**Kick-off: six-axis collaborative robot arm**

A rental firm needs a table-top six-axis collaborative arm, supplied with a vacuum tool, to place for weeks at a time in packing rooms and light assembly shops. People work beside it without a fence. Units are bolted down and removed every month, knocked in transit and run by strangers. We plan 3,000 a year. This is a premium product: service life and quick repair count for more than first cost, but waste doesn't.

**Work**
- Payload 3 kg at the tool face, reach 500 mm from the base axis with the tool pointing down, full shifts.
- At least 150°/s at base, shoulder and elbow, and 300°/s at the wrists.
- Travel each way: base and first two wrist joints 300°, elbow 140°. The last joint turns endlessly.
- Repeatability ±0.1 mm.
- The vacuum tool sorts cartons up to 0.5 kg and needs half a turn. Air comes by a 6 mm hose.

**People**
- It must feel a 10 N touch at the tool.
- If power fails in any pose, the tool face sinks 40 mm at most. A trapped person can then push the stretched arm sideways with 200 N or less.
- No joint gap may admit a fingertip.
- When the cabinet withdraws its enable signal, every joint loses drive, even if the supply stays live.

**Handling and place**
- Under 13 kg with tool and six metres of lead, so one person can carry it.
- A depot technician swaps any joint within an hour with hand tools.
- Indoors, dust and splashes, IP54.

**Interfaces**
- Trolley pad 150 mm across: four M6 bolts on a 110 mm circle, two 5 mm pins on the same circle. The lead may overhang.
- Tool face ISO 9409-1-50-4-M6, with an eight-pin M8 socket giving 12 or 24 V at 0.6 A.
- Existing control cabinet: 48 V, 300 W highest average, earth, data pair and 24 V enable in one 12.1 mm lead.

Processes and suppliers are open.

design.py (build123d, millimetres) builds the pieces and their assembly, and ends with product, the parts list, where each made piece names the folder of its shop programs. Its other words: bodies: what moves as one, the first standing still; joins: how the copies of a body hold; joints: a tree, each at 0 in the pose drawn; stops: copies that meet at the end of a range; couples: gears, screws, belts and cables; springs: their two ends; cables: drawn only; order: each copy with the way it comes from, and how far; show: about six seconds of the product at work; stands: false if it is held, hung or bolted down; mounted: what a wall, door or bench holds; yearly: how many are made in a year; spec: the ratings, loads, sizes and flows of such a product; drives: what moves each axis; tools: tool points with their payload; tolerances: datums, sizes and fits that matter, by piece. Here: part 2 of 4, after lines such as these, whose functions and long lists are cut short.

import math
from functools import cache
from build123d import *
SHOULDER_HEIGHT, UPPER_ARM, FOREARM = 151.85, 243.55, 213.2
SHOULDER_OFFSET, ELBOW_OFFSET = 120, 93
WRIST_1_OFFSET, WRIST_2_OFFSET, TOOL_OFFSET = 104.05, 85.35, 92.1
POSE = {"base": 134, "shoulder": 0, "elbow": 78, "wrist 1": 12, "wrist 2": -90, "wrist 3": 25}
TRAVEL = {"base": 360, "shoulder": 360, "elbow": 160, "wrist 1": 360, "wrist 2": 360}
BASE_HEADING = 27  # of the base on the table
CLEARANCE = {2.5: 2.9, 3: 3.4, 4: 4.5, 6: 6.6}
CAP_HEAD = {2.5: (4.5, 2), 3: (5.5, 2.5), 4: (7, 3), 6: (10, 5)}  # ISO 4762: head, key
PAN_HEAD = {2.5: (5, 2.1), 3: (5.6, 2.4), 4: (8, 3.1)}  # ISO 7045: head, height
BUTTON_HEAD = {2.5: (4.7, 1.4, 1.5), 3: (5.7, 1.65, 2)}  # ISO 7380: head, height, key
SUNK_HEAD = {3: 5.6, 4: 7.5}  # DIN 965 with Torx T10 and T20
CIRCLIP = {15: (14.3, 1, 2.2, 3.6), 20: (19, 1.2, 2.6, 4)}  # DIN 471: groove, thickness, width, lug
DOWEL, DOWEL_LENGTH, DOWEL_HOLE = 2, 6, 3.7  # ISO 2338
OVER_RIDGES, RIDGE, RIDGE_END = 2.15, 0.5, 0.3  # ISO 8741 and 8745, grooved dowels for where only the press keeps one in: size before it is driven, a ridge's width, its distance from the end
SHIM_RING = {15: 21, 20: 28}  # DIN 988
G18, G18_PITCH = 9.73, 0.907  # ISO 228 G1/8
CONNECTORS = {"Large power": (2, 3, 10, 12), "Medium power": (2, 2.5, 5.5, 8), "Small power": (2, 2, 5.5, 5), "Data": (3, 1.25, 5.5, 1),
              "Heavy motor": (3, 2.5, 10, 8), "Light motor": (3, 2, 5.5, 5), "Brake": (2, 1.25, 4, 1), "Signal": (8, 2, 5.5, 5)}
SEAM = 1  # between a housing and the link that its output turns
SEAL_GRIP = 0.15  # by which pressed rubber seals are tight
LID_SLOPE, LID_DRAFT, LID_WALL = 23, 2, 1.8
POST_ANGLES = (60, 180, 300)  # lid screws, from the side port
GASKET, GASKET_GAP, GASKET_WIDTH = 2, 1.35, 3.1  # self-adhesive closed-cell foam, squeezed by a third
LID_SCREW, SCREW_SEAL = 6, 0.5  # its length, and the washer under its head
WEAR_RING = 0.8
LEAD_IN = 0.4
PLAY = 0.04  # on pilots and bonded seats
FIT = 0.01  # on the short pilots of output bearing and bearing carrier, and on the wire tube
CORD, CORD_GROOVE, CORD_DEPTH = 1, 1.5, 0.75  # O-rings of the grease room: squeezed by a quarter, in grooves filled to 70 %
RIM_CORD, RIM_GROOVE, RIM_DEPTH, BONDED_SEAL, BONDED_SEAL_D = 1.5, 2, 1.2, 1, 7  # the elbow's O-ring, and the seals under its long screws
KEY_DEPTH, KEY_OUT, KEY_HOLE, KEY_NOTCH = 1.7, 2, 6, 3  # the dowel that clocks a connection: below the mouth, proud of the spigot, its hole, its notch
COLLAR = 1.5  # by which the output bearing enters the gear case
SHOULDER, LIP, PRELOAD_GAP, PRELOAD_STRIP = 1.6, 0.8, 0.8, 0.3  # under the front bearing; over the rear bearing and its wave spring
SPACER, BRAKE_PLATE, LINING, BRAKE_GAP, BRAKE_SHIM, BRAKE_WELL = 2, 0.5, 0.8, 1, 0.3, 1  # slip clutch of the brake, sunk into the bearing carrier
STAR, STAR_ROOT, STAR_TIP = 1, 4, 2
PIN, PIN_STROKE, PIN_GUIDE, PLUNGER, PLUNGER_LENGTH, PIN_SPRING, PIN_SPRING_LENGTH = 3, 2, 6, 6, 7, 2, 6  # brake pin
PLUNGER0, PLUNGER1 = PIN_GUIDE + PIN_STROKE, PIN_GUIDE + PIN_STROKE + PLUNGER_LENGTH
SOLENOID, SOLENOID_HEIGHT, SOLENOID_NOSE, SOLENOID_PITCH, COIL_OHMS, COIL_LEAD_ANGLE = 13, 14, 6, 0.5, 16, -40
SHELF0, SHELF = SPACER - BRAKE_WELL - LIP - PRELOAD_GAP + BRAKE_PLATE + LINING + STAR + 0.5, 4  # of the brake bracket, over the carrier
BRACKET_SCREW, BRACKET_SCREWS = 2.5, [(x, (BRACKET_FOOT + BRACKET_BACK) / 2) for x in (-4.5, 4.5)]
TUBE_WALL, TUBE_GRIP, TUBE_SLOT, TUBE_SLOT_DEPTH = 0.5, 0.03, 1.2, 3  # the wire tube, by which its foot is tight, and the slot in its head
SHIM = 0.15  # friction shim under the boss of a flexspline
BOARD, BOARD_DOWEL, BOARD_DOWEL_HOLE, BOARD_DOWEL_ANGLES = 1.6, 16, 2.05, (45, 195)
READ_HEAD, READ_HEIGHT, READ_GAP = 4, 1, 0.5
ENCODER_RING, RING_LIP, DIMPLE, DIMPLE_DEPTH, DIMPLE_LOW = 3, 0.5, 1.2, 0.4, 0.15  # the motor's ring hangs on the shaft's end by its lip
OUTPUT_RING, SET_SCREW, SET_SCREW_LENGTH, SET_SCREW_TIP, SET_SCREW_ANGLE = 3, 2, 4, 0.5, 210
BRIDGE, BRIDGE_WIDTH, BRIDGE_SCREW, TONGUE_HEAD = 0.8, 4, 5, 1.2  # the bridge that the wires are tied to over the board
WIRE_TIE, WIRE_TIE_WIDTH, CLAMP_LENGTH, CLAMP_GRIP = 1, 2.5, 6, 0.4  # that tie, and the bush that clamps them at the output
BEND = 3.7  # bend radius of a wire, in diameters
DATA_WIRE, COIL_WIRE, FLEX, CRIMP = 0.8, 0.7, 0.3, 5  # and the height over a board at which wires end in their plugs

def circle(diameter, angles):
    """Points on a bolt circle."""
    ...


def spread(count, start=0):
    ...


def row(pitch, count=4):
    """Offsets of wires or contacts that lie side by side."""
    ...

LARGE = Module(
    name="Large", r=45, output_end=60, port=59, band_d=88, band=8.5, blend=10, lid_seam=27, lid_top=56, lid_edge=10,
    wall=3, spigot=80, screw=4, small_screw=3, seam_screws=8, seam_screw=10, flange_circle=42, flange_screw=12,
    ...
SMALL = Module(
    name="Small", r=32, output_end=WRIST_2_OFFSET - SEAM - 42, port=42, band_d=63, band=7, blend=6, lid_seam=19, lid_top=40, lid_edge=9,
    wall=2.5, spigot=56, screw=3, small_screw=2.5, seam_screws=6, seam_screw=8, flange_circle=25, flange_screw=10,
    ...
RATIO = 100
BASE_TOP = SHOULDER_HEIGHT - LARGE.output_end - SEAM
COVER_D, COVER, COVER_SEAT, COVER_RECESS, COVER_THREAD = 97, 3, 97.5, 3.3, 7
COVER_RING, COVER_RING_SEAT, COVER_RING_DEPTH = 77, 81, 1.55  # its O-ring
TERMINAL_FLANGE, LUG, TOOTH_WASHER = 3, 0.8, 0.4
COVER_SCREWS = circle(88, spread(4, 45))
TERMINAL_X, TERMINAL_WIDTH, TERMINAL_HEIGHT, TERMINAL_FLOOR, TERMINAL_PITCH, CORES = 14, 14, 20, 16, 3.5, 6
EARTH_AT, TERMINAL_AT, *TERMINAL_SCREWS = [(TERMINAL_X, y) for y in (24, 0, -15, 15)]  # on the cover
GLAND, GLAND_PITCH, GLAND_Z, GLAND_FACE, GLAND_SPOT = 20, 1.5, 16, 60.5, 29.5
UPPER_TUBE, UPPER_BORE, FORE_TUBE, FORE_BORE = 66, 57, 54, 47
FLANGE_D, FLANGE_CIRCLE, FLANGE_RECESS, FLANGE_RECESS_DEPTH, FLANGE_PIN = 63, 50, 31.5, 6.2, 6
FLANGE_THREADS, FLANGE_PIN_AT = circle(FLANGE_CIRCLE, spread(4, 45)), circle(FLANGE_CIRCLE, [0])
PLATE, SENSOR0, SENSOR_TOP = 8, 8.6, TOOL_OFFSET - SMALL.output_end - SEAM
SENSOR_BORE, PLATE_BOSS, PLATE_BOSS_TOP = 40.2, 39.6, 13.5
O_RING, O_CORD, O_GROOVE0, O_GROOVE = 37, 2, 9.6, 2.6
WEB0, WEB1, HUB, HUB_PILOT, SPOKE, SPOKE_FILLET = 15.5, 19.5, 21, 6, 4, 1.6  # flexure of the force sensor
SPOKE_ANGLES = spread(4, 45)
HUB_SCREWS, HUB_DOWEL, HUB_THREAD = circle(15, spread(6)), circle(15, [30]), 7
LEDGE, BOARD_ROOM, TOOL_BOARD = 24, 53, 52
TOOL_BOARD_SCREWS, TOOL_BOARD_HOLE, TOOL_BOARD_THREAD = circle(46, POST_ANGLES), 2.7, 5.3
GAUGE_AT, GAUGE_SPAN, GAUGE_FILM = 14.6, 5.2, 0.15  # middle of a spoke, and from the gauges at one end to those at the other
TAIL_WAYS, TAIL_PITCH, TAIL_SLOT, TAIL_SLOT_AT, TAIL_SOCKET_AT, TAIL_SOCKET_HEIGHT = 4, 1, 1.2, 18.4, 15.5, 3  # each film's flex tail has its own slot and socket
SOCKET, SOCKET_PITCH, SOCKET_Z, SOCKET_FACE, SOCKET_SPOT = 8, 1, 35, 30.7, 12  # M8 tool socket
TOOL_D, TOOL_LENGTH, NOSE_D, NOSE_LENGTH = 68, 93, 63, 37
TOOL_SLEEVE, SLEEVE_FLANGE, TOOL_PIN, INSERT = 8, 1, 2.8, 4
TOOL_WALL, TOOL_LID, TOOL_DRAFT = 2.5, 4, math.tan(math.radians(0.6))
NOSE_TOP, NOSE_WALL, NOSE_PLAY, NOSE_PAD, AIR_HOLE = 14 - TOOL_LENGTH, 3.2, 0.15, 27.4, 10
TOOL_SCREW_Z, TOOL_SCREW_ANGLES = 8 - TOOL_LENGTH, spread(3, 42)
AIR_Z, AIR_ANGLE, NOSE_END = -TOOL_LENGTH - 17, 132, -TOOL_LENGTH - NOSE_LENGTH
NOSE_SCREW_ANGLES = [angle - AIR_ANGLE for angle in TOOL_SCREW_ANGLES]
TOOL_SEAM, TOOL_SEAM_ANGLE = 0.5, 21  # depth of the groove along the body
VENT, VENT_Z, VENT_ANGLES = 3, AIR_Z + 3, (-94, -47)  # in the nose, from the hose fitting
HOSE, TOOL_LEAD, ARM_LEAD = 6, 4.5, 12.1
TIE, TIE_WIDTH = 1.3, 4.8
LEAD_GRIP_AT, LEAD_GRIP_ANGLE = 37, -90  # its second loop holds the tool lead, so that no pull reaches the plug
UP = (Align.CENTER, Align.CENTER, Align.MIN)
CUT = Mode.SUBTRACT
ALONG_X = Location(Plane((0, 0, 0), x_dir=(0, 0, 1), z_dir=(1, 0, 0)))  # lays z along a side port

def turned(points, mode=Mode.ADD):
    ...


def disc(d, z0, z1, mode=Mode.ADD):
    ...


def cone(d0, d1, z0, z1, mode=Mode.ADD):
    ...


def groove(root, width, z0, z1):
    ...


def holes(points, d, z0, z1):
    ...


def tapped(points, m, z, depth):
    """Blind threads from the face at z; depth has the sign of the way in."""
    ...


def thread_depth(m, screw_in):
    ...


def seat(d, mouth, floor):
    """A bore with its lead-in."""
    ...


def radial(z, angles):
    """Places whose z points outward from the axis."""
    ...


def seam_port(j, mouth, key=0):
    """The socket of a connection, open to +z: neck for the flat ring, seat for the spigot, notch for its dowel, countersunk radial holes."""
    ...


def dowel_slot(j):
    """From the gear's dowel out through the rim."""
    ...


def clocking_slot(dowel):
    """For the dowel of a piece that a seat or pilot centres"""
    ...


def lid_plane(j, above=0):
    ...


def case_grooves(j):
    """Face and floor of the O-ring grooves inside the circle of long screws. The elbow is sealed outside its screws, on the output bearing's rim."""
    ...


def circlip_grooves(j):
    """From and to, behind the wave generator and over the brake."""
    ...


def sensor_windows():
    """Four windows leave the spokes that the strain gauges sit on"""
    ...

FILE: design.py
def make_sensor_body():
    with BuildPart() as body:
        disc(FLANGE_D, SENSOR0, SENSOR_TOP)
        chamfer(body.edges().sort_by(Axis.Z)[0], LEAD_IN)
        disc(BOARD_ROOM, LEDGE, SENSOR_TOP, CUT)
        disc(SENSOR_BORE, WEB1, LEDGE, CUT)
        seat(SENSOR_BORE, SENSOR0, WEB0)
        seam_port(SMALL, SENSOR_TOP)
        extrude(Plane.XY.offset(WEB0) * sensor_windows(), amount=WEB1 - WEB0, mode=CUT)
        disc(HUB_PILOT, WEB0, WEB1, CUT)
        holes(HUB_SCREWS, CLEARANCE[3], WEB0, WEB1)
        extrude(Plane.XY.offset(WEB0) * clocking_slot(HUB_DOWEL), amount=WEB1 - WEB0, mode=CUT)
        tapped(TOOL_BOARD_SCREWS, 2.5, LEDGE, -TOOL_BOARD_THREAD)
        with Locations(*radial(SOCKET_Z, [0])):
            disc(SOCKET, 0, SOCKET_FACE, CUT)  # M8 x 1
            disc(SOCKET_SPOT, SOCKET_FACE, FLANGE_D, CUT)
    return body.part


TOOL_PLATE_SECTION = [((HUB_PILOT - PLAY) / 2 - LEAD_IN, WEB0 + 2), ((HUB_PILOT - PLAY) / 2, WEB0 + 2 - LEAD_IN), ((HUB_PILOT - PLAY) / 2, WEB0), (HUB / 2, WEB0),
                      (HUB / 2, PLATE_BOSS_TOP), (PLATE_BOSS / 2 - LEAD_IN, PLATE_BOSS_TOP), (PLATE_BOSS / 2, PLATE_BOSS_TOP - LEAD_IN), (PLATE_BOSS / 2, PLATE),
                      (FLANGE_D / 2 - LEAD_IN, PLATE), (FLANGE_D / 2, PLATE - LEAD_IN), (FLANGE_D / 2, LEAD_IN), (FLANGE_D / 2 - LEAD_IN, 0)]


def make_tool_plate():
    with BuildPart() as plate:
        turned([(0, WEB0 + 2), *TOOL_PLATE_SECTION, (0, 0)])
        turned([(O_RING / 2, O_GROOVE0), (FLANGE_D / 2, O_GROOVE0), (FLANGE_D / 2, O_GROOVE0 + O_GROOVE), (O_RING / 2, O_GROOVE0 + O_GROOVE)], CUT)
        seat(FLANGE_RECESS, 0, FLANGE_RECESS_DEPTH)
        holes(FLANGE_THREADS, 6, 0, PLATE)
        holes(FLANGE_PIN_AT, FLANGE_PIN, 0, FLANGE_RECESS_DEPTH)
        holes(HUB_DOWEL, DOWEL, WEB0, WEB0 - DOWEL_HOLE)
        tapped(HUB_SCREWS, 3, WEB0, -HUB_THREAD)
    return plate.part


def make_tool_board():
    with BuildPart() as board:
        disc(TOOL_BOARD, 0, BOARD)
        holes(TOOL_BOARD_SCREWS, TOOL_BOARD_HOLE, 0, BOARD)
        with BuildSketch():
            with PolarLocations(TAIL_SLOT_AT, len(SPOKE_ANGLES), SPOKE_ANGLES[0]):
                SlotCenterToCenter((TAIL_WAYS + 1) * TAIL_PITCH, TAIL_SLOT, rotation=90)
        extrude(amount=BOARD, mode=CUT)
    return board.part


# ================================================================ vacuum tool
def tool_wall(z, inset=0):
    return (TOOL_D / 2 - inset - (z + TOOL_LENGTH / 2) * TOOL_DRAFT, z)


@cache
def tool_body_skin():
    pilot = FLANGE_RECESS / 2 - 0.15
    with BuildPart() as skin:
        turned([(0, 0), (pilot - 2, 0), (pilot - 1.9, 3), (pilot - 0.8, 3), (pilot, 2.2), (pilot, 0), (*tool_wall(0), 2), tool_wall(-TOOL_LENGTH), (0, -TOOL_LENGTH)])
        holes(FLANGE_PIN_AT, FLANGE_PIN + 0.3, 0, -TOOL_PIN - 0.2)
        for z, depth in ((-TOOL_LENGTH, TOOL_SEAM / 2), (0, TOOL_SEAM)):
            with BuildSketch(Plane.XY.offset(z)):
                with PolarLocations(tool_wall(z, depth)[0] + 1, 1, TOOL_SEAM_ANGLE):
                    RegularPolygon(1, 6)
        loft(mode=CUT)
    return skin.part


@cache
def tool_body_room():
    with BuildPart() as room:
        turned([(0, -TOOL_LENGTH), tool_wall(-TOOL_LENGTH, TOOL_WALL - 0.6), tool_wall(0.6 - TOOL_LENGTH, TOOL_WALL), (*tool_wall(-TOOL_LID, TOOL_WALL), 0.5), (0, -TOOL_LID)])
        with Locations(*FLANGE_THREADS):
            disc(TOOL_SLEEVE, -TOOL_LID, 0)
    return room.part


def make_tool_body():
    with BuildPart() as body:
        add(tool_body_skin())
        add(tool_body_room(), mode=CUT)
        holes(radial(TOOL_SCREW_Z, TOOL_SCREW_ANGLES), CLEARANCE[3], TOOL_D / 4, TOOL_D)
    return body.part


@cache
def nose_skin():
    r, gap = NOSE_D / 2, TOOL_WALL + NOSE_PLAY
    with BuildPart() as skin:
        turned([(0, NOSE_TOP), tool_wall(NOSE_TOP, gap + 0.8), tool_wall(NOSE_TOP - 0.8, gap), tool_wall(-TOOL_LENGTH, gap), (r + 1.2, -TOOL_LENGTH), (r, NOSE_END, 4), (0, NOSE_END)])
    return skin.part


@cache
def nose_room():
    """Inside of the nose, less a flat for the nut of the hose fitting"""
    r, floor = NOSE_D / 2 - NOSE_WALL, NOSE_END + NOSE_WALL
    with BuildPart() as room:
        turned([(0, NOSE_TOP), (r + 0.5, NOSE_TOP), (r, floor, 1.5), (0, floor)])
        lean = (NOSE_TOP - floor) * TOOL_DRAFT
        with BuildSketch(Plane.XZ):
            Polygon((NOSE_PAD, floor), (NOSE_D, floor), (NOSE_D, NOSE_TOP), (NOSE_PAD + lean, NOSE_TOP), align=None)
        extrude(amount=r, both=True, mode=CUT)
        disc(AIR_HOLE, NOSE_END, floor)
    return room.part


@cache
def nose_port():
    """Hole and spot face of the hose fitting, on the nose's +x side."""
    with BuildPart() as port:
        with Locations(*radial(AIR_Z, [0])):
            disc(AIR_HOLE, NOSE_PAD - 1, NOSE_D / 2)
            cone(17, 18, NOSE_D / 2, NOSE_D)
    return port.part


def make_tool_nose():
    with BuildPart() as nose:
        add(nose_skin())
        add(nose_room(), mode=CUT)
        add(nose_port(), mode=CUT)
        holes(radial(TOOL_SCREW_Z, NOSE_SCREW_ANGLES), INSERT, TOOL_D / 4, TOOL_D)
        holes(radial(VENT_Z, VENT_ANGLES), VENT, TOOL_D / 4, TOOL_D)
    return nose.part


# ================================================================ bought: fasteners
def shank(m, length):
    return [(m / 2, 0.12 * m - length), (0.38 * m, -length), (0, -length)]


def make_cap_screw(m, length):
    head, key = CAP_HEAD[m]
    with BuildPart() as screw:
        turned([(0, m), (0.45 * head, m), (head / 2, 0.9 * m), (head / 2, 0), (m / 2, 0), *shank(m, length)])
        with BuildSketch(Plane.XY.offset(m)):
            RegularPolygon(key / 2, 6, major_radius=False)
        extrude(amount=-0.55 * m, mode=CUT)
    return screw.part


def torx(m):
    """A hexalobular recess, ISO 10664."""
    with BuildSketch() as recess:
        Circle(0.47 * m)
        with PolarLocations(0.5 * m, 6):
            Circle(0.17 * m, mode=CUT)
    return recess.sketch


def cross(m):
    with BuildSketch() as recess:
        Rectangle(m, 0.25 * m)
        Rectangle(0.25 * m, m)
    return recess.sketch


def make_pan_screw(m, length, recess=cross):
    head, high = PAN_HEAD[m]
    with BuildPart() as screw:
        turned([(0, high), (0.29 * head, high), (head / 2, 0.45 * high), (head / 2, 0), (m / 2, 0), *shank(m, length)])
        extrude(Plane.XY.offset(high) * recess(m), amount=-0.6 * high, mode=CUT)
    return screw.part


def make_button_screw(m):
    head, high, key = BUTTON_HEAD[m]
    with BuildPart() as screw:
        turned([(0, high), (0.25 * head, high), (0.46 * head, 0.4 * high), (head / 2, 0.15 * high), (head / 2, 0), (m / 2, 0), *shank(m, BRIDGE_SCREW)])
        with BuildSketch(Plane.XY.offset(high)):
            RegularPolygon(key / 2, 6, major_radius=False)
        extrude(amount=-0.65 * high, mode=CUT)
    return screw.part


def make_seam_screw(j):
    m, head = j.screw, SUNK_HEAD[j.screw]
    with BuildPart() as screw:
        turned([(0, 0), (head / 2, 0), (m / 2, (m - head) / 2), *shank(m, j.seam_screw)])
        extrude(torx(m), amount=-0.35 * m, mode=CUT)
    return screw.part


def make_dowel(d, length):
    with BuildPart() as dowel:
        disc(d, 0, length)
        chamfer(dowel.edges().filter_by(GeomType.CIRCLE), d / 10)
    return dowel.part


def make_grooved_dowel(length, flush, full):
    """Three ridges, which rise from the skin at one level to their full size at the other; the grooves that throw them up are left out"""
    plain = make_dowel(DOWEL, length)
    with BuildPart() as dowel:
        add(plain)
        with PolarLocations((OVER_RIDGES - RIDGE) / 2, 3):
            cone(2 / 3 * RIDGE, RIDGE, flush, full)
    return dowel.part


def hexagon(flats, z0, z1):
    with BuildSketch(Plane.XY.offset(z0)) as section:
        RegularPolygon(flats / 2, 6, major_radius=False, rotation=30)
    extrude(section.sketch, amount=z1 - z0)


def make_standoff(m, length, stud):
    with BuildPart() as standoff:
        hexagon(m + 2.5, 0, length)
        turned([(0, 0), (m / 2, 0), *shank(m, stud)])
        disc(m, length - 6, length, CUT)
    return standoff.part


def make_circlip(j):
    groove, thick, wide, lug = CIRCLIP[j.shaft]
    with BuildPart() as clip:
        with BuildSketch():
            with Locations((0, 0.2 * wide)):
                Circle(groove / 2 + 0.8 * wide)
            Rectangle(3 * lug, groove, align=(Align.CENTER, Align.MAX))
            Circle(groove / 2 + lug, mode=Mode.INTERSECT)
            Circle(groove / 2, mode=CUT)
            Rectangle(lug, groove, align=(Align.CENTER, Align.MAX), mode=CUT)
            with Locations(*[(x, -math.sqrt((groove + lug) ** 2 / 4 - x * x)) for x in (-lug, lug)]):
                Circle(0.85, mode=CUT)
        extrude(amount=thick)
    return clip.part


def make_o_ring(bore, cord=O_CORD):
    with BuildPart() as ring:
        Torus((bore + cord) / 2, cord / 2)
    return ring.part


def make_set_screw():
    with BuildPart() as screw:
        turned([(0, 0), (SET_SCREW / 2, 0), (SET_SCREW / 2, (SET_SCREW - SET_SCREW_TIP) / 2 - SET_SCREW_LENGTH), (SET_SCREW_TIP / 2, -SET_SCREW_LENGTH), (0, -SET_SCREW_LENGTH)])
        with BuildSketch():
            RegularPolygon(0.45, 6, major_radius=False)
        extrude(amount=-1.2, mode=CUT)
    return screw.part


def make_flanged_bush(bore, d, length, flange, thick):
    with BuildPart() as bush:
        disc(d, -length, 0)
        disc(flange, 0, thick)
        disc(bore, -length, thick, CUT)
    return bush.part


def make_wave_spring(bore, d, gap, strip, waves):
    """A little taller than its gap, so that it presses."""
    middle, angles = (gap - strip) / 2, spread(12 * waves)
    rims = [Edge.make_spline([(x, y, middle + (middle + 0.12) * math.cos(math.radians(waves * a))) for a, (x, y) in zip(angles, circle(rim, angles))], periodic=True) for rim in (bore, d)]
    with BuildPart() as spring:
        extrude(Face.make_surface_from_curves(*rims), amount=strip, dir=(0, 0, 1))
    return spring.part


def make_preload_spring(j):
    return make_wave_spring(j.lip_bore, j.ball_d - 0.4, PRELOAD_GAP, PRELOAD_STRIP, j.waves)


def make_brake_spring(j):
    return make_wave_spring(j.shaft + 0.5, SHIM_RING[j.shaft] - 0.5, BRAKE_GAP, j.brake_strip, 3)  # its ends overlap


# ================================================================ bought: drive of a module
def make_output_bearing_outer(j):
    r, race, pilot, middle = j.gear_d / 2 - PLAY, j.race / 2 + 0.1, (j.case_pilot - FIT) / 2, (j.ring0 + j.case0) / 2 + 1.2
    with BuildPart() as ring:
        turned([(race + 2.4, j.ring0), (r, j.ring0), (r, j.case0 - LEAD_IN), (r - LEAD_IN, j.case0), (race, j.case0), (race, middle + 1.8), (race + 1.8, middle),
                (race, middle - 1.8), (race, j.ring0 + 2.5), (race + 2.4, j.ring0 + 2.5)])
        turned([(pilot, j.case0), (pilot, j.case0 + COLLAR, 0.3), (pilot - COLLAR, j.case0 + COLLAR), (pilot - COLLAR, j.case0)])
        holes(j.gear_screws, CLEARANCE[j.screw], j.ring0, j.case0)
        holes(j.gear_screws, CAP_HEAD[j.screw][0] + 0.5, j.ring0, j.gear_head)
        extrude(Plane.XY.offset(j.case0) * dowel_slot(j), amount=-DOWEL_HOLE, mode=CUT)
        if j.blind:
            holes(j.gear_screws, BONDED_SEAL_D + 0.3, j.ring0, j.gear_head + BONDED_SEAL)
            groove(j.gear_bore / 2 - RIM_DEPTH, RIM_DEPTH, j.rim_groove0, j.rim_groove0 + RIM_GROOVE)
    return ring.part


def cup_thread(j):
    m, length = j.cup_screw
    return thread_depth(m, length - j.boss_width)


def flange_thread(j):
    return thread_depth(j.screw, j.flange_head + j.flange_screw - j.race0)


def make_output_bearing_inner(j):
    r, lip, middle = j.race / 2, j.boss / 2, (j.ring0 + j.case0) / 2 + 1.2
    with BuildPart() as ring:
        turned([(0, j.race0), (r, j.race0), (r, middle - 1.8), (r + 1.8, middle), (r, middle + 1.8), (r, j.case0), (lip + 1.5, j.case0), (lip + 1.5, j.case0 + 0.8),
                (lip + 0.3, j.case0 + 0.8), (lip, j.case0 + 0.5), (lip, j.case0), (0, j.case0)])
        disc(j.tube + 0.2, j.race0, j.case0, CUT)
        disc(j.boss, j.case0 - SHIM, j.case0, CUT)
        seat(j.tube + 7, j.race0, j.tube_groove0)
        seat(j.tube + 2 * CORD_DEPTH, j.tube_groove0, j.tube_groove0 + CORD_GROOVE + LEAD_IN)
        holes(j.cup_screws, j.cup_screw[0], j.case0, j.case0 - cup_thread(j))
        holes(j.flange_screws, j.screw, j.race0, j.race0 + flange_thread(j))
        holes(j.flange_dowel, DOWEL, j.race0, j.race0 + DOWEL_HOLE)
    return ring.part


def make_friction_shim(j):
    with BuildPart() as shim:
        disc(j.boss - 0.2, j.case0 - SHIM, j.case0)
        disc(j.tube + 1, j.case0 - SHIM, j.case0, CUT)
        holes(j.cup_screws, CLEARANCE[j.cup_screw[0]], j.case0 - SHIM, j.case0)
    return shim.part


def set_screw_place(thick, radius):
    return radial(thick / 2, [SET_SCREW_ANGLE])[0] * Pos(0, 0, radius)


def make_motor_encoder_ring(j):
    """Its lip lies on the shaft's end face, which holds it square. The cone screw draws it down there, and finds the same angle again after work on the brake."""
    with BuildPart() as ring:
        disc(j.motor_ring, 0, ENCODER_RING)
        seat(j.shaft + PLAY, 0, ENCODER_RING - RING_LIP)
        disc(j.tube_ball, 0, ENCODER_RING, CUT)
        holes([set_screw_place(ENCODER_RING, j.shaft / 2)], SET_SCREW, -0.2, j.motor_ring)
    return ring.part


def make_output_encoder_ring(j):
    with BuildPart() as ring:
        disc(j.output_ring, 0, OUTPUT_RING)
        disc(j.tube, 0, OUTPUT_RING, CUT)
        holes([set_screw_place(OUTPUT_RING, j.tube / 2)], SET_SCREW, -1, j.output_ring)
    return ring.part


def make_lip_seal(bore, d, width):
    """Its open side, +z, faces the grease."""
    r, rim = bore / 2, (d + SEAL_GRIP) / 2
    with BuildPart() as seal:
        turned([(r + 0.6, 0), (rim, 0), (rim, width), (rim - 0.8, width), (rim - 0.8, 0.8), (r + 1.1, 0.8), (r + 0.7, width - 0.3), (r, width - 0.3), (r, width - 1)])
    return seal.part


def make_circular_spline(j):
    with BuildPart() as ring:
        disc(j.spline, j.spline0, j.spline1)
        chamfer(ring.edges().filter_by(GeomType.CIRCLE), LEAD_IN)
        disc(j.cup + 0.1, j.spline0, j.spline1, CUT)  # 202 fine teeth
        holes(j.spline_screws + j.gear_screws * j.blind, CLEARANCE[j.small_screw], j.spline0, j.spline1)
        holes(j.spline_dowel, DOWEL, j.spline0, j.spline0 + DOWEL_HOLE)
    return ring.part


def make_flexspline(j):
    r, boss, web, wall = j.cup / 2 - 0.1, j.boss / 2, j.case0 + 1.4, 0.5
    with BuildPart() as cup:  # 200 fine teeth at its mouth
        turned([(j.tube / 2 + 0.1, j.case0), (boss, j.case0), (boss, web), (r, web, 1.5), (r, j.spline1), (r - wall, j.spline1), (r - wall, web + wall, 1),
                (boss, web + wall), (boss, j.case0 + j.boss_width), (j.tube / 2 + 0.1, j.case0 + j.boss_width)])
        holes(j.cup_screws, CLEARANCE[j.cup_screw[0]], j.case0, j.case0 + j.boss_width)
    return cup.part


def make_wave_generator(j):
    track, ball = 0.41 * j.cup, 0.06 * j.cup
    with BuildPart() as cam:  # oval by a few tenths, in its thin ball bearing
        disc(j.cup - 1.4, j.spline0, j.spline1)
        for z in (j.spline0 - 0.8, j.spline1 - 0.8):
            turned([(track - ball / 2, z), (track + ball / 2, z), (track + ball / 2, z + 1.6), (track - ball / 2, z + 1.6)], CUT)
        with BuildSketch(Plane.XY.offset(j.spline0)):
            Circle((j.shaft + PLAY) / 2)
            Rectangle(j.cup, j.cam_flats, mode=Mode.INTERSECT)
        extrude(amount=j.spline_width, mode=CUT)
    return cam.part


def make_stator(j):
    with BuildPart() as stack:
        with BuildSketch(Plane.XY.offset(j.stack0)):
            Circle(j.stator / 2)
            Circle(j.stator_bore / 2, mode=CUT)
            with PolarLocations(j.stator_bore / 2, j.slots):
                Rectangle(2.4, 1.2, mode=CUT)
        extrude(amount=j.stack)
    return stack.part


def make_windings(j):
    outer, inner, edge = j.stator / 2 - 1.8, j.stator_bore / 2 + 1.3, 0.3 * j.coil
    with BuildPart() as windings:
        for z, way in ((j.stack0, -1), (j.stack1, 1)):
            end = z + way * j.coil
            turned([(inner, z), (outer, z), (outer, end - way * edge), (outer - edge, end), (inner + edge, end), (inner, end - way * edge)])
            with Locations((0, 0, end)):
                with PolarLocations((outer + inner) / 2, j.slots):
                    Box(outer - inner + 2, 0.8, j.coil, mode=CUT)
    return windings.part


def make_rotor(j):
    r = j.stator_bore / 2 - 0.5
    with BuildPart() as rotor:
        with BuildSketch(Plane.XY.offset(j.stack0)):
            Circle(r)
            Circle(j.rotor_bore / 2, mode=CUT)
            with PolarLocations(r, j.poles):
                Rectangle(4, 0.5, mode=CUT)
        extrude(amount=j.stack)
    return rotor.part


def make_shaft_seal(j):
    return make_lip_seal(j.shaft, j.seal, j.seal_width)


def make_output_seal(j):
    return make_lip_seal(j.race, j.race + 5, 2.5)


def make_tube_seal(j):
    return make_lip_seal(j.tube, j.tube_seal, j.tube_seal_width)


def balls(race, width):
    """Where the balls enter the inner ring's groove."""
    return [(race / 2 + 0.3, width / 2 - 0.6), (race / 2 + 0.3, width / 2 + 0.6), (race / 2 - 0.25, width / 2 + 0.35), (race / 2 - 0.25, width / 2 - 0.35)]


def inner_ring(bore, race, width):
    with BuildPart() as ring:
        disc(race, 0, width)
        disc(bore, 0, width, CUT)
        turned(balls(race - 0.1, width), CUT)
    return ring.part


def outer_ring(race, d, width):
    with BuildPart() as ring:  # with its balls and shields as one solid
        disc(d, 0, width)
        chamfer(ring.edges().filter_by(GeomType.CIRCLE), 0.3)
        disc(race + 0.4, 0, width, CUT)
        turned(balls(race, width))
    return ring.part


def make_ball_inner(j):
    return inner_ring(j.shaft, j.ball_race, j.ball_width)


def make_ball_outer(j):
    return outer_ring(j.ball_race, j.ball_d, j.ball_width)


def make_tube_ball_inner(j):
    return inner_ring(j.tube, j.tube_race, j.tube_ball_width)


def make_tube_ball_outer(j):
    return outer_ring(j.tube_race, j.tube_ball, j.tube_ball_width)


def make_solenoid():
    with BuildPart() as can:  # its threaded nose guides the pin down to half a millimetre over the star
        disc(SOLENOID_NOSE, 0, SHELF)
        disc(SOLENOID, SHELF, SHELF + SOLENOID_HEIGHT)
        chamfer(can.edges().sort_by(Axis.Z)[-1], 0.5)
        disc(PLUNGER + 0.2, PIN_GUIDE, PLUNGER1, CUT)
        disc(PIN + 0.06, 0, PIN_GUIDE, CUT)
    return can.part


def make_brake_pin():
    with BuildPart() as pin:  # drawn lifted, as while the arm has power
        disc(PIN, 0, PLUNGER0)
        chamfer(pin.edges().sort_by(Axis.Z)[0], 0.2)
        disc(PLUNGER, PLUNGER0, PLUNGER1)
        disc(PIN_SPRING + 0.2, PLUNGER1 - PIN_SPRING_LENGTH, PLUNGER1, CUT)
    return pin.part


# ================================================================ bought: electrics
def make_block(length, width, height):
    with BuildPart() as block:
        Box(length, width, height, align=UP)
    return block.part


def plug_outline(ways, pitch):
    """A row of contacts along y, with a key on one side."""
    with BuildSketch() as outline:
        Rectangle(1.5 * pitch, ways * pitch + 0.4)
        Rectangle(0.75 * pitch + 0.6, 1.5, align=(Align.MIN, Align.CENTER))
    return outline.sketch


def make_socket(kind):
    ways, pitch, height, _ = CONNECTORS[kind]
    with BuildPart() as socket:
        Box(1.5 * pitch + 1.2, ways * pitch + 1.6, height - 1.2, align=UP)
        extrude(Plane.XY.offset(1) * plug_outline(ways, pitch), amount=height, mode=CUT)
    return socket.part


def make_plug(kind):
    ways, pitch, height, _ = CONNECTORS[kind]
    with BuildPart() as plug:
        extrude(Plane.XY.offset(1) * plug_outline(ways, pitch), amount=height - 1)
    return plug.part


def make_gauge_socket():
    with BuildPart() as socket:
        Box(2.5, (TAIL_WAYS + 3) * TAIL_PITCH, TAIL_SOCKET_HEIGHT, align=UP)
        with Locations((0, 0, 1)):
            Box(0.4, (TAIL_WAYS + 1) * TAIL_PITCH, TAIL_SOCKET_HEIGHT, align=UP, mode=CUT)
    return socket.part


def make_strain_gauge():
    """Four silicon gauges on a film, at the ends of a spoke, where it bends most. Those along each edge make a half bridge"""
    with BuildPart() as gauge:
        Box(GAUGE_SPAN + 1.6, SPOKE - 0.4, GAUGE_FILM, align=UP)
        with GridLocations(GAUGE_SPAN, SPOKE - 1.2, 2, 2):
            Box(1.2, 0.4, 2 * GAUGE_FILM, align=UP)
    return gauge.part

def make_grommet(j):
    r = j.tube / 2 - TUBE_WALL
    with BuildPart() as grommet:  # keeps the wires off the ends of the wire tube; slit, to go round them once their plugs are through
        turned([(r - 0.35, -3), (r - 0.15, -3), (r + 0.15, -2.4), (r + 0.15, 0), (j.tube / 2, 0), (j.tube / 2, 0.8), (r - 0.35, 0.8, 0.7)])
        Box(j.tube, 0.3, 8, align=(Align.MIN, Align.CENTER, Align.CENTER), mode=CUT)
    return grommet.part


def make_wire_clamp(j):
    r, bore = j.tube / 2 - TUBE_WALL + CLAMP_GRIP / 2, j.tube_wire
    with BuildPart() as bush:  # its bore is under the size of the bundle, and the wire tube squeezes it shut
        turned([(bore, -CLAMP_LENGTH, 0.8), (r - 0.5, -CLAMP_LENGTH), (r, 1 - CLAMP_LENGTH), (r, 0), (j.tube / 2 + 1, 0), (j.tube / 2 + 1, 0.8), (bore, 0.8, 0.8)])
        Box(j.tube, 0.3, 3 * CLAMP_LENGTH, align=(Align.MIN, Align.CENTER, Align.CENTER), mode=CUT)
    return bush.part


def make_wire_tie(j):
    width, height = j.bundle_width, BRIDGE + j.bundle_height
    with BuildPart() as tie:  # drawn tight round tongue and wires
        with BuildSketch(Plane.YZ):
            RectangleRounded(width + 2 * WIRE_TIE, height + 2 * WIRE_TIE, WIRE_TIE)
            Rectangle(width, height, mode=CUT)
        extrude(amount=WIRE_TIE_WIDTH / 2, both=True)
        with Locations((0, -width / 2 - WIRE_TIE)):
            Box(4.5, 3, 4, align=(Align.CENTER, Align.MAX, Align.CENTER))
            with Locations((0, -1.5)):
                Box(WIRE_TIE_WIDTH + 0.2, WIRE_TIE + 0.2, 4, mode=CUT)
    return tie.part


def make_slip_ring_rotor():
    j = SMALL
    bore, rib, crush = j.tube - 2 * TUBE_WALL, 0.8, 0.1
    with BuildPart() as capsule:  # pushed into the wire tube up to its shoulder, on six crush ribs
        disc(bore - crush, j.tube1 - 14, j.tube1)
        chamfer(capsule.edges().sort_by(Axis.Z)[0], LEAD_IN)
        with BuildSketch(Plane.XY.offset(j.tube1)):
            with PolarLocations((bore - rib) / 2 + crush, 6):
                Circle(rib / 2)
        extrude(amount=-8)
        disc(j.tube - 0.2, j.tube1, j.tube1 + 0.5)
        disc(4.1, j.tube1 - 12, j.tube1 - 0.5, CUT)
        disc(3.1, j.tube1 - 0.5, j.tube1 + 0.5, CUT)
    return capsule.part


def make_slip_ring_stator():
    j = SMALL
    arm0, eye = j.tube1 + 1.2, (j.small_screw + 2.5) / math.sqrt(3) + 0.1
    with BuildPart() as spindle:  # the rotor carries it; the eye of its torque arm floats on a standoff
        disc(4, j.tube1 - 11.95, j.tube1 - 0.55)
        disc(3, j.tube1 - 0.55, arm0)
        with BuildSketch(Plane.XY.offset(arm0).rotated((0, 0, POST_ANGLES[2]))):
            Circle(3)
            Rectangle(j.posts / 2, 3, align=(Align.MIN, Align.CENTER))
            with Locations((j.posts / 2, 0)):
                Circle(eye + 1)
                Circle(eye, mode=CUT)
        extrude(amount=0.5)
    return spindle.part


def make_cable_gland():
    with BuildPart() as gland:
        turned([(0, -8), (GLAND / 2 - 0.7, -8), (GLAND / 2, -7.3), (GLAND / 2, 0), (10.6, 0), (10.6, 21), (8, 25), (0, 25)])
        hexagon(24, 0, 5)
        hexagon(22, 9, 18)
        disc(12.4, -8, 25, CUT)  # the sealing sleeve that grips the lead is left out
    return gland.part


def make_terminal_block():
    with BuildPart() as block:  # spring terminals for the lead at one side, sockets for the base joint's harness on top
        Box(TERMINAL_WIDTH, CORES * TERMINAL_PITCH + 1.5, TERMINAL_HEIGHT, align=UP)
        Box(8, 37, TERMINAL_FLANGE, align=UP)
        holes([(0, y) for _, y in TERMINAL_SCREWS], CLEARANCE[3], 0, TERMINAL_FLANGE)
        for kind, at in LARGE.bus_plugs((0, 0), -1):
            extrude(Pos(*at, TERMINAL_FLOOR + 1) * plug_outline(*CONNECTORS[kind][:2]), amount=TERMINAL_HEIGHT, mode=CUT)
        with Locations(*[(-TERMINAL_WIDTH / 2, y, GLAND_Z - COVER_RECESS) for y in row(TERMINAL_PITCH, CORES)]):
            Box(3, 2.5, 3, mode=CUT)
    return block.part


def make_earth_lug():
    with BuildPart() as lug:
        disc(6.5, 0, LUG)
        with Locations((-5, 0, 0)):
            Box(10, 3.4, LUG, align=UP)
        with Locations((-8, 0, 0)):
            Box(5, 3.4, 3.4, align=UP)
        disc(3.2, 0, LUG, CUT)
    return lug.part


def make_lead_connector():
    with BuildPart() as plug:
        turned([(0, 0), (7.5, 0), (9, 12), (11, 14), (11, 26), (13, 26, 1), (13, 40, 1), (10, 40), (10, 32), (0, 32)])
        with Locations(*circle(11, spread(CORES))):
            disc(1.6, 32, 38)
    return plug.part


def make_tool_socket():
    with BuildPart() as socket:  # IEC 61076-2-104, M8, eight pins
        disc(SOCKET, -5, 7)
        hexagon(10, 0, 2)
        disc(5.5, 3, 7, CUT)
    return socket.part


def make_tool_plug():
    with BuildPart() as plug:
        turned([(SOCKET / 2, 2.2), (5, 2.2), (5, 12), (4.4, 12), (4.4, 18), (3, 23), (0, 23), (0, 7), (SOCKET / 2, 7)])
    return plug.part


def make_cable_tie(tail=0, bundle=0):
    with BuildPart() as tie:
        with BuildSketch():
            Circle(FORE_TUBE / 2 + TIE)
            with Locations((FORE_TUBE / 2, 0)):
                Rectangle(5, 6, align=(Align.MIN, Align.CENTER))
                Rectangle(6 + tail, TIE, align=(Align.MIN, Align.CENTER))
            if bundle:
                with Locations((-(FORE_TUBE + HOSE) / 2 + 1, 0)):
                    RectangleRounded(HOSE + 5.6, bundle + 2.6, 4.3)
                    RectangleRounded(HOSE + 3, bundle, 3, mode=CUT)
            Circle(FORE_TUBE / 2, mode=CUT)
        extrude(amount=TIE_WIDTH / 2, both=True)
    return tie.part


def make_lead_tie():
    with BuildPart() as tie:
        with BuildSketch():
            Circle(FLANGE_D / 2 + TIE)
            with Locations((LEAD_GRIP_AT, 0)):
                Circle(TOOL_LEAD / 2 + TIE)
                Rectangle(6, 6, align=(Align.MAX, Align.CENTER))
                Circle(TOOL_LEAD / 2, mode=CUT)
            Circle(FLANGE_D / 2, mode=CUT)
        extrude(amount=TIE_WIDTH / 2, both=True)
    return tie.part


def make_hose_fitting():
    with BuildPart() as fitting:
        disc(G18, -9, 0)
        hexagon(13, 0, 7)
        disc(11, 7, 12)
        disc(4.1, -9, 12, CUT)
        disc(6.2, 2, 12, CUT)
    return fitting.part


def make_cup_fitting():
    with BuildPart() as fitting:
        disc(G18, 0, 7)
        hexagon(14, -4, 0)
        disc(8, -9, -4)
        disc(4.1, -9, 7, CUT)
    return fitting.part


def make_fitting_nut():
    with BuildPart() as nut:
        hexagon(13, 0, 3)
        disc(G18, 0, 3, CUT)
    return nut.part


def make_suction_cup():
    with BuildPart() as cup:
        turned([(4, -4), (8, -4), (8, -9), (14, -13), (9, -17), (16, -24), (15, -24.6), (7, -17), (11.5, -13), (6, -10), (4, -10)])
    return cup.part


# ================================================================ the chain of frames
BASE = Rot(0, 0, BASE_HEADING)
AXIS_1 = BASE * Pos(0, 0, SHOULDER_HEIGHT) * Rot(0, 0, POSE["base"])
AXIS_2 = AXIS_1 * Pos(SHOULDER_OFFSET, 0, 0) * ALONG_X * Rot(0, 0, POSE["shoulder"])
AXIS_3 = AXIS_2 * Pos(UPPER_ARM, 0, 0) * Rot(0, 0, 180)
ELBOW = AXIS_2 * Pos(UPPER_ARM, 0, -ELBOW_OFFSET) * Rot(0, 0, POSE["elbow"])
AXIS_4 = ELBOW * Pos(FOREARM, 0, 0) * Rot(0, 180, 0)
AXIS_5 = AXIS_4 * Rot(0, 0, -POSE["wrist 1"]) * Pos(0, 0, -WRIST_1_OFFSET) * ALONG_X
AXIS_6 = AXIS_5 * Rot(0, 0, -POSE["wrist 2"]) * Pos(0, 0, -WRIST_2_OFFSET) * ALONG_X
TOOL = AXIS_6 * Rot(0, 0, -POSE["wrist 3"]) * Pos(0, 0, -TOOL_OFFSET)
LEAD_END = Location(Plane((-165, -31, 13), z_dir=(-3, 1, 0)))
FLIP = Rot(180, 0, 0)
LINKS = ("base", "shoulder", "upper arm", "forearm", "wrist 1", "wrist 2", "tool")

PLACES, BODIES = {}, {link: [] for link in LINKS}
JOINS, JOINTS, INNER_JOINTS, STOPS, COUPLES, DRIVES, SPRINGS, CABLES, ORDER, CLOSING = ([] for _ in range(10))


def point(frame, x=0, y=0, z=0):
    return [round(v, 4) for v in (frame * Pos(x, y, z)).position]


def way(frame, x=0, y=0, z=1):
    return [round(v, 7) for v in (frame * Pos(x, y, z)).position - frame.position]


def fit(piece, body, *places):
    """Adds copies of a piece to a body and gives their names."""
    known = PLACES.setdefault(piece, [])
    names = [f"{piece}-{len(known) + k + 1}" for k in range(len(places))]
    known += places
    BODIES.setdefault(body, []).extend(names)
    return names


def on(frame, points, z, turn=Location()):
    return [frame * Pos(x, y, z) * turn for x, y in points]


def join(copies, host, how):
    JOINS.extend([copy, host[0], how] for copy in copies)
    return copies


def put(copies, direction, travel=120):
    return {"put": copies, "from": direction, "travel": travel}


def group(name, *steps):
    """A sub-assembly that is built aside."""
    ORDER.append({"group": name, "steps": list(steps)})
    return ["@" + name]


def cap_screws(m, length, body, places):
    return fit(f"Cap screw M{m}x{length}", body, *places)


def pan_screws(m, length, body, places):
    return fit(f"Pan screw M{m}x{length}", body, *places)


def wires(colours, path):
    """Wires side by side along stations (body, frame, point, direction, offsets); an offset is a vector, or a distance along the frame's y.
    A list of directions gives each wire its own."""
    shift = lambda offset: Vector(offset) if isinstance(offset, tuple) else Vector(0, offset, 0)
    for k, (colour, d) in enumerate(colours):
        run = [[body, point(frame, *(Vector(at) + shift(offsets[k]))), way(frame, *(direction[k] if isinstance(direction, list) else direction))]
               for body, frame, at, direction, offsets in path]
        CABLES.append({"d": d, "finish": colour + " plastic", "through": run})


def bundle(wire, side, over):
    """Offsets in a harness: the power pair along y, or with side -1 against it, and the three signal wires on it, toward `over`."""
    x, _, z = over
    return [(x * lift, side * y, z * lift) for pitch, count, lift in ((wire, 2, -DATA_WIRE / 2), (DATA_WIRE, 3, wire / 2)) for y in row(pitch, count)]


def back(path):
    against = lambda direction: [against(one) for one in direction] if isinstance(direction, list) else tuple(-v for v in direction)
    return [(body, frame, at, against(direction), offsets) for body, frame, at, direction, offsets in reversed(path)]


def harness(j, path, enable=True):
    wires([("red", j.wire), ("black", j.wire), ("white", DATA_WIRE), ("black", DATA_WIRE)] + [("yellow", DATA_WIRE)] * enable, path)


PLUS_X, MINUS_X, PLUS_Z, MINUS_Z = (1, 0, 0), (-1, 0, 0), (0, 0, 1), (0, 0, -1)


def service_loop(body, frame, j, mouth, radius, drop):
    """From the mouth of a wire tube once round an oval and back to the axis: the length by which a cover can be held off while it is plugged."""
    offsets, z, b = bundle(j.wire, -1, PLUS_Z), mouth - j.bend, j.bend
    turns = [(frame * Pos(x, radius, z - drop * angle / 360) * Rot(0, 0, angle)) for x, angle in ((b, 0), (b, 90), (b, 180), (-b, 180), (-b, 270), (-b, 360))]
    fanned = [-0.6 * y for y in j.bus_row]
    return [(body, place, (0, -radius, 0), PLUS_X, fanned if place is turns[-1] else offsets) for place in turns]


def fit_key(j, frame, z, host, body, angle=0):
    """The dowel in a spigot, which finds the one notch of its port."""
    place = frame * radial(z, [angle])[0] * Pos(0, 0, j.spigot / 2 + KEY_OUT - DOWEL_LENGTH)
    return put(join(fit("Key dowel", body, place), host, "press"), way(place), 8)


class Joint:
    """One servo module at a frame. Its housing belongs to the link `case`, its output flange to the link `out`, turned by `turn`."""

    def __init__(self, name, j, at, case, out, turn, sense, housing=None):
        self.name, self.j, self.at, self.case, self.out, self.turn = name, j, at, case, out, turn
        self.output = at * Rot(0, 0, turn)
        self.motor, self.brake, self.clutch = name + " rotor", name + " brake pin", name + " brake clutch"
        self.up, self.down = way(at), way(at, z=-1)
        self.housing = fit(housing or f"{j.name} housing", case, at)
        self.unit = group(name + " joint", {"put": self.housing}, *self.fit_motor(), *self.fit_gear(), *self.fit_brake(), *self.fit_board(), *self.fit_tube_ends())
        self.close()
        self.declare(sense)

    def part(self, piece, body, z=0, turn=Location()):
        frame = self.output if body == self.out else self.at
        return fit(f"{self.j.name} {piece}", body, frame * Pos(0, 0, z) * turn)

    def on_shaft(self, piece, z):
        """A piece that all modules with this diameter of motor shaft share."""
        return fit(f"{piece} {self.j.shaft}", self.motor, self.at * Pos(0, 0, z))

    def dowel(self, points, z, host, body):
        frame = self.output if body == self.out else self.at
        return join(fit("Dowel", body, *on(frame, points, z - DOWEL_LENGTH / 2)), host, "press")

    def encoder_ring(self, piece, body, frame, thick, touch, width):
        """The ring, and its screw, whose cone is `width` across at the radius `touch`."""
        screw = frame * set_screw_place(thick, touch + SET_SCREW_LENGTH - (width - SET_SCREW_TIP) / 2)
        return [put(fit(f"{self.j.name} {piece}", body, frame), self.up, 40), put(fit("Set screw", body, screw), way(screw), 7.5)]

    def fit_motor(self):
        """The front bearing stands on the housing's shoulder and takes the gear's pull; the wave spring over the rear one keeps it there.
        The wire tube's bearing is pressed in first, while the bare shaft stands on the anvil."""
        j, part, case, motor, up, down = self.j, self.part, self.case, self.motor, self.up, self.down
        self.stator = join(part("stator", case), self.housing, "glue")
        self.shaft = part("motor shaft", motor)
        self.rotor = join(part("rotor", motor), self.shaft, "glue")
        tube_seal = join(part("tube seal", motor, j.shaft0 + j.tube_seal_width, FLIP), self.shaft, "press")
        shaft_seal = join(fit(f"Shaft seal {j.shaft}", case, self.at * Pos(0, 0, j.seal1) * FLIP), self.housing, "press")
        front, rear = (join(part("ball bearing inner ring", motor, z), self.shaft, "press") + part("ball bearing outer ring", case, z) for z in (j.front0, j.rear0))
        steady = join(part("tube bearing outer ring", motor, j.steady0), self.shaft, "press") + part("tube bearing inner ring", self.out, j.steady0)
        rotor = group(self.name + " motor shaft", {"put": self.shaft}, put(steady, up, 10), put(self.rotor, up, 40), put(tube_seal, down, 10), put(front, down, 40), put(rear, up, 40))
        plate = part("bearing carrier", case)
        carrier = group(self.name + " carrier", {"put": plate}, put(fit("Brake bracket", case, self.at * Pos(0, j.pin_r, j.carrier1)), up, 10),
                        put(cap_screws(BRACKET_SCREW, 8, case, on(self.at, j.bracket_screws, j.carrier0, FLIP)), down, 20),
                        put(join(fit("Board dowel", case, *on(self.at, j.board_dowels, j.carrier0)), plate, "press"), down, 20))
        return [put(self.stator + part("windings", case), up), put(shaft_seal, down), put(rotor, up), put(part("preload spring", case, j.rear1), up), put(carrier, up),
                put(fit(f"Standoff M{j.small_screw}x{j.lower_post}", case, *on(self.at, j.post_points + j.carrier_screws, j.carrier1)), up)]

    def fit_gear(self):
        """The journal centres the wave generator, the flats drive it and a circlip keeps it on. A medium-strength retaining compound fills the play
        at the flats, so that they don't knock as the motor reverses; it has cured before the gear is greased.
        The gear is turned as the long screws are drawn tight, so that its case settles on the wave generator within the play of its seat."""
        j, part, case, out, up, down = self.j, self.part, self.case, self.out, self.up, self.down
        self.cam, self.flexspline = part("wave generator", self.motor), part("flexspline", out)
        gear_case, flange = part("gear case", case), part("output flange", out)
        self.tube = join(part("wire tube", out), flange, "press")
        inner, outer = part("output bearing inner ring", out), part("output bearing outer ring", case)
        # the O-rings stick in their grooves with grease
        face_rings = [put(part("gear O-ring", case, (face + floor) / 2), up if face > floor else down, 10) for face, floor in case_grooves(j)]
        rim_ring, screw_seals = [], []
        if j.blind:
            rim_ring = [put(part("gear O-ring", case, j.rim_groove0 + RIM_GROOVE / 2), down, 10)]
            screw_seals = [put(fit("Bonded seal", case, *on(self.at, j.gear_screws, j.gear_head)), down, 20)]
        case_dowel, spline = self.dowel(j.gear_dowel, j.case0, gear_case, case), part("circular spline", case)
        pinned = group(self.name + " circular spline", {"put": spline}, put(self.dowel(j.spline_dowel, j.spline0, spline, case), down, 10))
        housed = group(self.name + " gear case", {"put": gear_case}, put(case_dowel, down, 10), put(pinned, up, 20),
                       put(cap_screws(j.small_screw, j.spline_screw, case, on(self.at, j.spline_screws, j.spline1)), up, 30), *face_rings)
        gear = group(self.name + " gear", {"put": inner + outer}, put(self.dowel(j.flange_dowel, j.race0, inner, out), down, 10),
                     put(join(part("output seal", case, j.ring0), outer, "press"), down, 10),
                     put(part("tube O-ring", out, j.tube_groove0 + LEAD_IN + CORD_GROOVE / 2), down, 10), *rim_ring, put(part("friction shim", out), up, 10), put(self.flexspline, up, 20),
                     put(cap_screws(*j.cup_screw, out, on(self.output, j.cup_screws, j.case0 + j.boss_width)), up, 50), put(housed, up, 50))
        output = group(self.name + " output", {"put": flange}, put(self.tube, up, 20))
        return [put(self.dowel(j.gear_dowel, j.wall0, self.housing, case), down), put(self.cam, down), put(self.on_shaft("Circlip", circlip_grooves(j)[0][0]), down),
                put(gear, down), *screw_seals, put(cap_screws(j.screw, j.gear_screw, case, on(self.at, j.gear_screws, j.gear_head, FLIP)), down), put(output, down),
                put(cap_screws(j.screw, j.flange_screw, out, on(self.output, j.flange_screws, j.flange_head, FLIP)), down, 30),
                put(part("wear ring", out, j.face - WEAR_RING), down, 20), fit_key(j, self.output, j.face - SEAM - KEY_DEPTH, flange, out)]

    def fit_brake(self):
        """A long wave spring squeezes the star between two linings and two plates that the shaft's flats drive. The shim is picked on test,
        for slip at 63, 32 and 11 N m of the joint: just over the drive's peak, and under what the screws of the output flange hold."""
        j, on_shaft = self.j, self.on_shaft
        star, lining = self.part("brake star", self.clutch, j.star0), on_shaft("Brake lining", j.star0 + STAR)
        stack = [on_shaft("Brake spacer", j.rear1), on_shaft("Brake plate", j.plate0), on_shaft("Brake lining", j.star0 - LINING), star, lining,
                 on_shaft("Brake plate", j.spring0 - BRAKE_PLATE), self.part("brake spring", self.motor, j.spring0), on_shaft("Brake shim", j.clip0 - BRAKE_SHIM),
                 on_shaft("Circlip", j.clip0)]
        nose = self.at * Pos(0, j.pin_r, j.pin0)
        self.friction, self.solenoid, self.pin = lining + star, fit("Brake solenoid", self.case, nose), fit("Brake pin", self.brake, nose)
        self.spring = fit("Pin spring", self.case, nose * Pos(0, 0, PLUNGER1 - PIN_SPRING_LENGTH))
        return [put(copy, self.up, 50) for copy in (*stack, self.solenoid + self.pin + self.spring)]

    def fit_board(self):
        """Two dowels locate the board, and two screws of its own, which no lid screw turns, hold it beside the three standoffs of the lid.
        The output's ring is let down on a 0.5 feeler gauge over its two heads, and locked there."""
        j, part, case, at, up = self.j, self.part, self.case, self.at, self.up
        board = part("drive board", case, j.board0)
        soldered = lambda piece, points, z=j.board1: join(fit(piece, case, *on(at, points, z)), board, "solder")
        on_top = soldered("Encoder read head", j.output_heads) + [copy for kind, spot in j.connectors for copy in soldered(kind + " socket", [spot])]
        placed = group(self.name + " board", {"put": board}, put(soldered("Encoder read head", [j.motor_head], j.board0 - READ_HEIGHT), self.down, 10), put(on_top, up, 10))
        posts = fit(f"Standoff M{j.small_screw}x{j.upper_post}", case, *on(at, j.post_points, j.board1))
        own = fit(f"Standoff M{j.small_screw}x{j.bridge_post}" if self.name in TRAVEL else f"Button screw M{j.small_screw}", case, *on(at, j.carrier_screws, j.board1))
        motor_ring = self.encoder_ring("motor encoder ring", self.motor, at * Pos(0, 0, j.motor_ring0), ENCODER_RING, j.journal / 2, DIMPLE - 2 * DIMPLE_LOW)
        slot_edge = math.sqrt(j.tube_journal ** 2 - TUBE_SLOT ** 2) / 2
        output_ring = self.encoder_ring("output encoder ring", self.out, self.output * Pos(0, 0, j.output_ring0), OUTPUT_RING, slot_edge, TUBE_SLOT)
        return [*motor_ring, put(placed, up, 50), put(own, up, 40), put(posts, up, 40), *output_ring]

    def fit_tube_ends(self):
        """The wires twist between a clamping bush in the foot of the wire tube and a tie on the bridge over its head.
        On the endless axis the slip ring takes the head, its two plugs going down the tube before it."""
        j, case, up = self.j, self.case, self.up
        pushed_in = lambda piece, z, turn=Location(): put(join(self.part(piece, self.out, z, turn), self.tube, "press"), way(self.at * turn), 10)
        if self.name not in TRAVEL:
            rotor, stator = fit("Slip ring rotor", self.out, self.output), fit("Slip ring stator", case, self.at)
            return [put(join(rotor, self.tube, "press") + stator, up, 30), pushed_in("grommet", j.flange0, FLIP)]
        bridge = self.part("wire bridge", case, j.bridge0)
        tie = fit(f"Wire tie {j.tube_wire}", case, self.at * Pos(j.tie_x, 0, j.bridge0 + (BRIDGE + j.bundle_height) / 2))
        return [put(bridge, up, 20), put(fit(f"Button screw M{j.small_screw}", case, *on(self.at, j.carrier_screws, j.bridge0 + BRIDGE)), up, 20),
                pushed_in("wire clamp", j.flange0, FLIP), pushed_in("grommet", j.tube1), {"put": join(tie, bridge, "tie"), "in_place": "tied"}]

    def close(self):
        """Plugs, gasket and lid, which go on when the arm stands; and the leads of motor and solenoid."""
        j, case, at, up = self.j, self.case, self.at, self.up
        plugs = [copy for kind, spot in j.connectors for copy in fit(kind + " plug", case, *on(at, [spot], j.board1))]
        gasket = fit(f"{j.name} lid gasket", case, at * Location(lid_plane(j, GASKET_GAP - GASKET)))
        seals = fit(f"Sealing washer M{j.small_screw}", case, *on(at, j.post_points, j.boss0 + LID_WALL))
        lid = self.part("lid", case)
        limiters = fit(f"Lid sleeve M{j.small_screw}", case, *on(at, j.post_points, j.boss0))
        lined = group(self.name + " lid", {"put": lid}, put(join(limiters, lid, "press"), up, 10), put(join(gasket, lid, "glue"), self.down, 10))
        CLOSING.extend([put(plugs, up, 25), put(lined, up, 50), put(seals, up, 20),
                        put(fit(f"Lid screw M{j.small_screw}", case, *on(at, j.post_points, j.boss0 + LID_WALL + SCREW_SEAL)), up, 20)])
        (x, y), top, level = j.motor_plug, j.board1 + j.plug_height, j.stack1 + j.coil / 2
        path = [((math.sqrt((j.stator / 2 - 1.8) ** 2 - y * y), y, level), PLUS_X), ((j.wire_way - j.bend, y, level), PLUS_X), ((j.wire_way, y, level + j.bend), PLUS_Z),
                ((j.wire_way, y, top), PLUS_Z), ((x + j.bend, y, top + j.bend), MINUS_X), ((x, y, top), MINUS_Z)]
        wires([(colour, j.wire) for colour in ("blue", "green", "yellow")], [(case, at, *station, row(j.plug_pitch, 3)) for station in path])
        (x, y), (_, pitch, height, _), bend = j.brake_plug, CONNECTORS["Brake"], BEND * COIL_WIRE
        top, can = j.board1 + height, at * Pos(0, j.pin_r) * Rot(0, 0, COIL_LEAD_ANGLE)
        wires([("orange", COIL_WIRE)] * 2, [(case, can, (SOLENOID / 2, 0, top + bend), PLUS_X, row(pitch, 2)), (case, at, (x, y, top), MINUS_Z, row(pitch, 2))])

    def declare(self, sense):
        j, name, at = self.j, self.name, self.at
        parent, child = sorted((self.case, self.out), key=LINKS.index)
        hinge = {"name": name, "type": "hinge", "on": parent, "moves": child, "at": point(at), "axis": way(at, z=sense)}
        JOINTS.append(hinge if name not in TRAVEL else hinge | {"range": [-TRAVEL[name] - POSE[name], TRAVEL[name] - POSE[name]]})
        # The solenoid holds the pin up only while it has current; dropped, the pin stops the next arm of the star
        INNER_JOINTS.extend([
            {"name": self.motor, "type": "hinge", "on": self.case, "moves": self.motor, "at": point(at), "axis": way(at, z=sense if child == self.out else -sense)},
            {"name": self.brake, "type": "slide", "on": self.case, "moves": self.brake, "at": point(at, 0, j.pin_r, j.pin0 + SHELF), "axis": self.down, "range": [0, PIN_STROKE],
             "holds_by": self.solenoid + self.pin},
            {"name": self.clutch, "type": "hinge", "on": self.motor, "moves": self.clutch, "at": point(at, z=j.star0), "axis": self.up, "holds_by": self.friction}])
        STOPS.extend({"joint": self.brake, "at": end, "between": self.pin + self.solenoid} for end in (0, PIN_STROKE))
        pole = at * Pos(0, j.pin_r, j.pin0 + PLUNGER1)
        SPRINGS.append({"copy": self.spring[0], "from": [self.case, point(pole)], "to": [self.brake, point(pole, z=-PIN_SPRING_LENGTH)]})
        COUPLES.append({"follows": self.motor, "drive": name, "ratio": -RATIO, "between": self.cam + self.flexspline, "unit": True})
        DRIVES.append({"joint": name, "by": self.stator + self.rotor, "rated": j.rated, "peak": j.peak, "speed": j.speed, "brake": True})

    def over_tube(self):
        """Wires from the board's inner plugs, along the tongue of the bridge, to the mouth of the wire tube or the slip ring."""
        j = self.j
        x, top, wide, tied = j.tube_plug[0], j.board1 + j.plug_height, [-y for y in j.bus_row], bundle(j.tube_wire, -1, PLUS_Z)
        level = j.bridge0 + BRIDGE + j.bundle_height / 2 if self.name in TRAVEL else top + j.bend
        run = j.tie_x - WIRE_TIE_WIDTH / 2 - x
        slants = [(run - j.bend / 2, y - start, 0) for start, (_, y, _) in zip(wide, tied)]
        gathered = [(0, start + j.bend * dy / dx, z / 2) for start, (dx, dy, _), (_, _, z) in zip(wide, slants, tied)]
        path = [((x, 0, j.board1 + CRIMP), PLUS_Z, wide), ((x, 0, top), PLUS_Z, wide), ((x + j.bend, 0, top + j.bend), slants, gathered),
                ((x + run, 0, level), PLUS_X, tied), ((-j.bend, 0, level), PLUS_X, tied), ((0, 0, level - j.bend), MINUS_Z, bundle(j.tube_wire, -1, PLUS_X))]
        return [(self.case, self.at, *station) for station in path]

    def to_output(self):
        """And on through the tube, where they are free to twist, and through the clamp."""
        j, close = self.j, bundle(self.j.tube_wire, -1, PLUS_X)
        halfway = self.at * Rot(0, 0, self.turn / 2)
        clamped = [(self.out, self.output, (0, 0, j.flange0 + z), MINUS_Z, close) for z in (CLAMP_LENGTH, 0)]
        return self.over_tube() + [(self.case, halfway, (0, 0, (j.tube1 + j.flange0) / 2), MINUS_Z, close)] + clamped

    def to_port(self, wire=None, over=1):
        """Wires from the board's outer plugs, down past the motor and into the side port."""
        j, wire = self.j, wire or self.j.wire
        (x, y), top = j.port_plug, j.board1 + j.plug_height
        arch = [((x, y, j.board1 + CRIMP), PLUS_Z), ((x, y, top), PLUS_Z), ((x + j.bend, y, top + j.bend), PLUS_X), ((j.wire_way, y, top), MINUS_Z), ((j.wire_way, y, j.board0), MINUS_Z)]
        path = [(*station, j.bus_row) for station in arch] + [((j.wire_way, 0, j.bend), MINUS_Z, bundle(wire, 1, (over, 0, 0))),
                                                             ((j.wire_way + j.bend, 0, 0), PLUS_X, bundle(wire, 1, (0, 0, over)))]
        return [(self.case, self.at, *station) for station in path]


def connect(j, port, mouth, body):
    """The ring of radial screws of one connection, and the flat ring that is stretched over them."""
    screws = [put(fit(f"Torx screw M{j.screw}", body, port * place * Pos(0, 0, j.neck / 2 - 0.1)), way(port * place), 12) for place in radial(mouth - j.seam_depth, j.seam_angles)]
    return screws + [{"put": fit(f"{j.name} flat ring", body, port * Pos(0, 0, mouth - j.band)), "in_place": "opened"}]  # endless, and only stretched


def build_base():
    """The cover is held off on its two loops of wire while the lead and the base joint are connected, and is closed last."""
    up, down = way(BASE), way(BASE, z=-1)
    gland = BASE * radial(GLAND_Z, [180])[0] * Pos(0, 0, GLAND_FACE)
    plugs = [copy for kind, spot in LARGE.bus_plugs(TERMINAL_AT, -1) for copy in fit(kind + " plug", "base", *on(BASE, [spot], COVER_RECESS + TERMINAL_FLOOR))]
    cover = group("base cover", {"put": fit("Base cover", "base", BASE * Pos(0, 0, COVER_RECESS - COVER))},
                  put(fit("Terminal block", "base", *on(BASE, [TERMINAL_AT], COVER_RECESS)) + fit("Earth lug", "base", *on(BASE, [EARTH_AT], COVER_RECESS)), up, 20),
                  put(fit("Tooth washer", "base", *on(BASE, [EARTH_AT], COVER_RECESS + LUG)), up, 20),
                  put(pan_screws(3, 6, "base", on(BASE, TERMINAL_SCREWS, COVER_RECESS + TERMINAL_FLANGE))
                      + pan_screws(3, 4, "base", on(BASE, [EARTH_AT], COVER_RECESS + LUG + TOOTH_WASHER)), up, 30), put(plugs, up, 15))
    base = group("base", {"put": fit("Base", "base", BASE)}, put(fit("Cable gland", "base", gland), way(gland), 20),
                 put(J1.unit, up, 20), *connect(LARGE, BASE, BASE_TOP, "base"),
                 put(fit("Base O-ring", "base", BASE * Pos(0, 0, COVER_RECESS + COVER_RING_DEPTH / 2)), down, 10), put(cover, down, 40),
                 put(fit("Torx screw M3", "base", *on(BASE, COVER_SCREWS, COVER_RECESS - COVER + 0.1, FLIP)), down, 20))
    ORDER.extend([{"put": base}, put(fit("Lead connector", "base", LEAD_END), up, 30)])
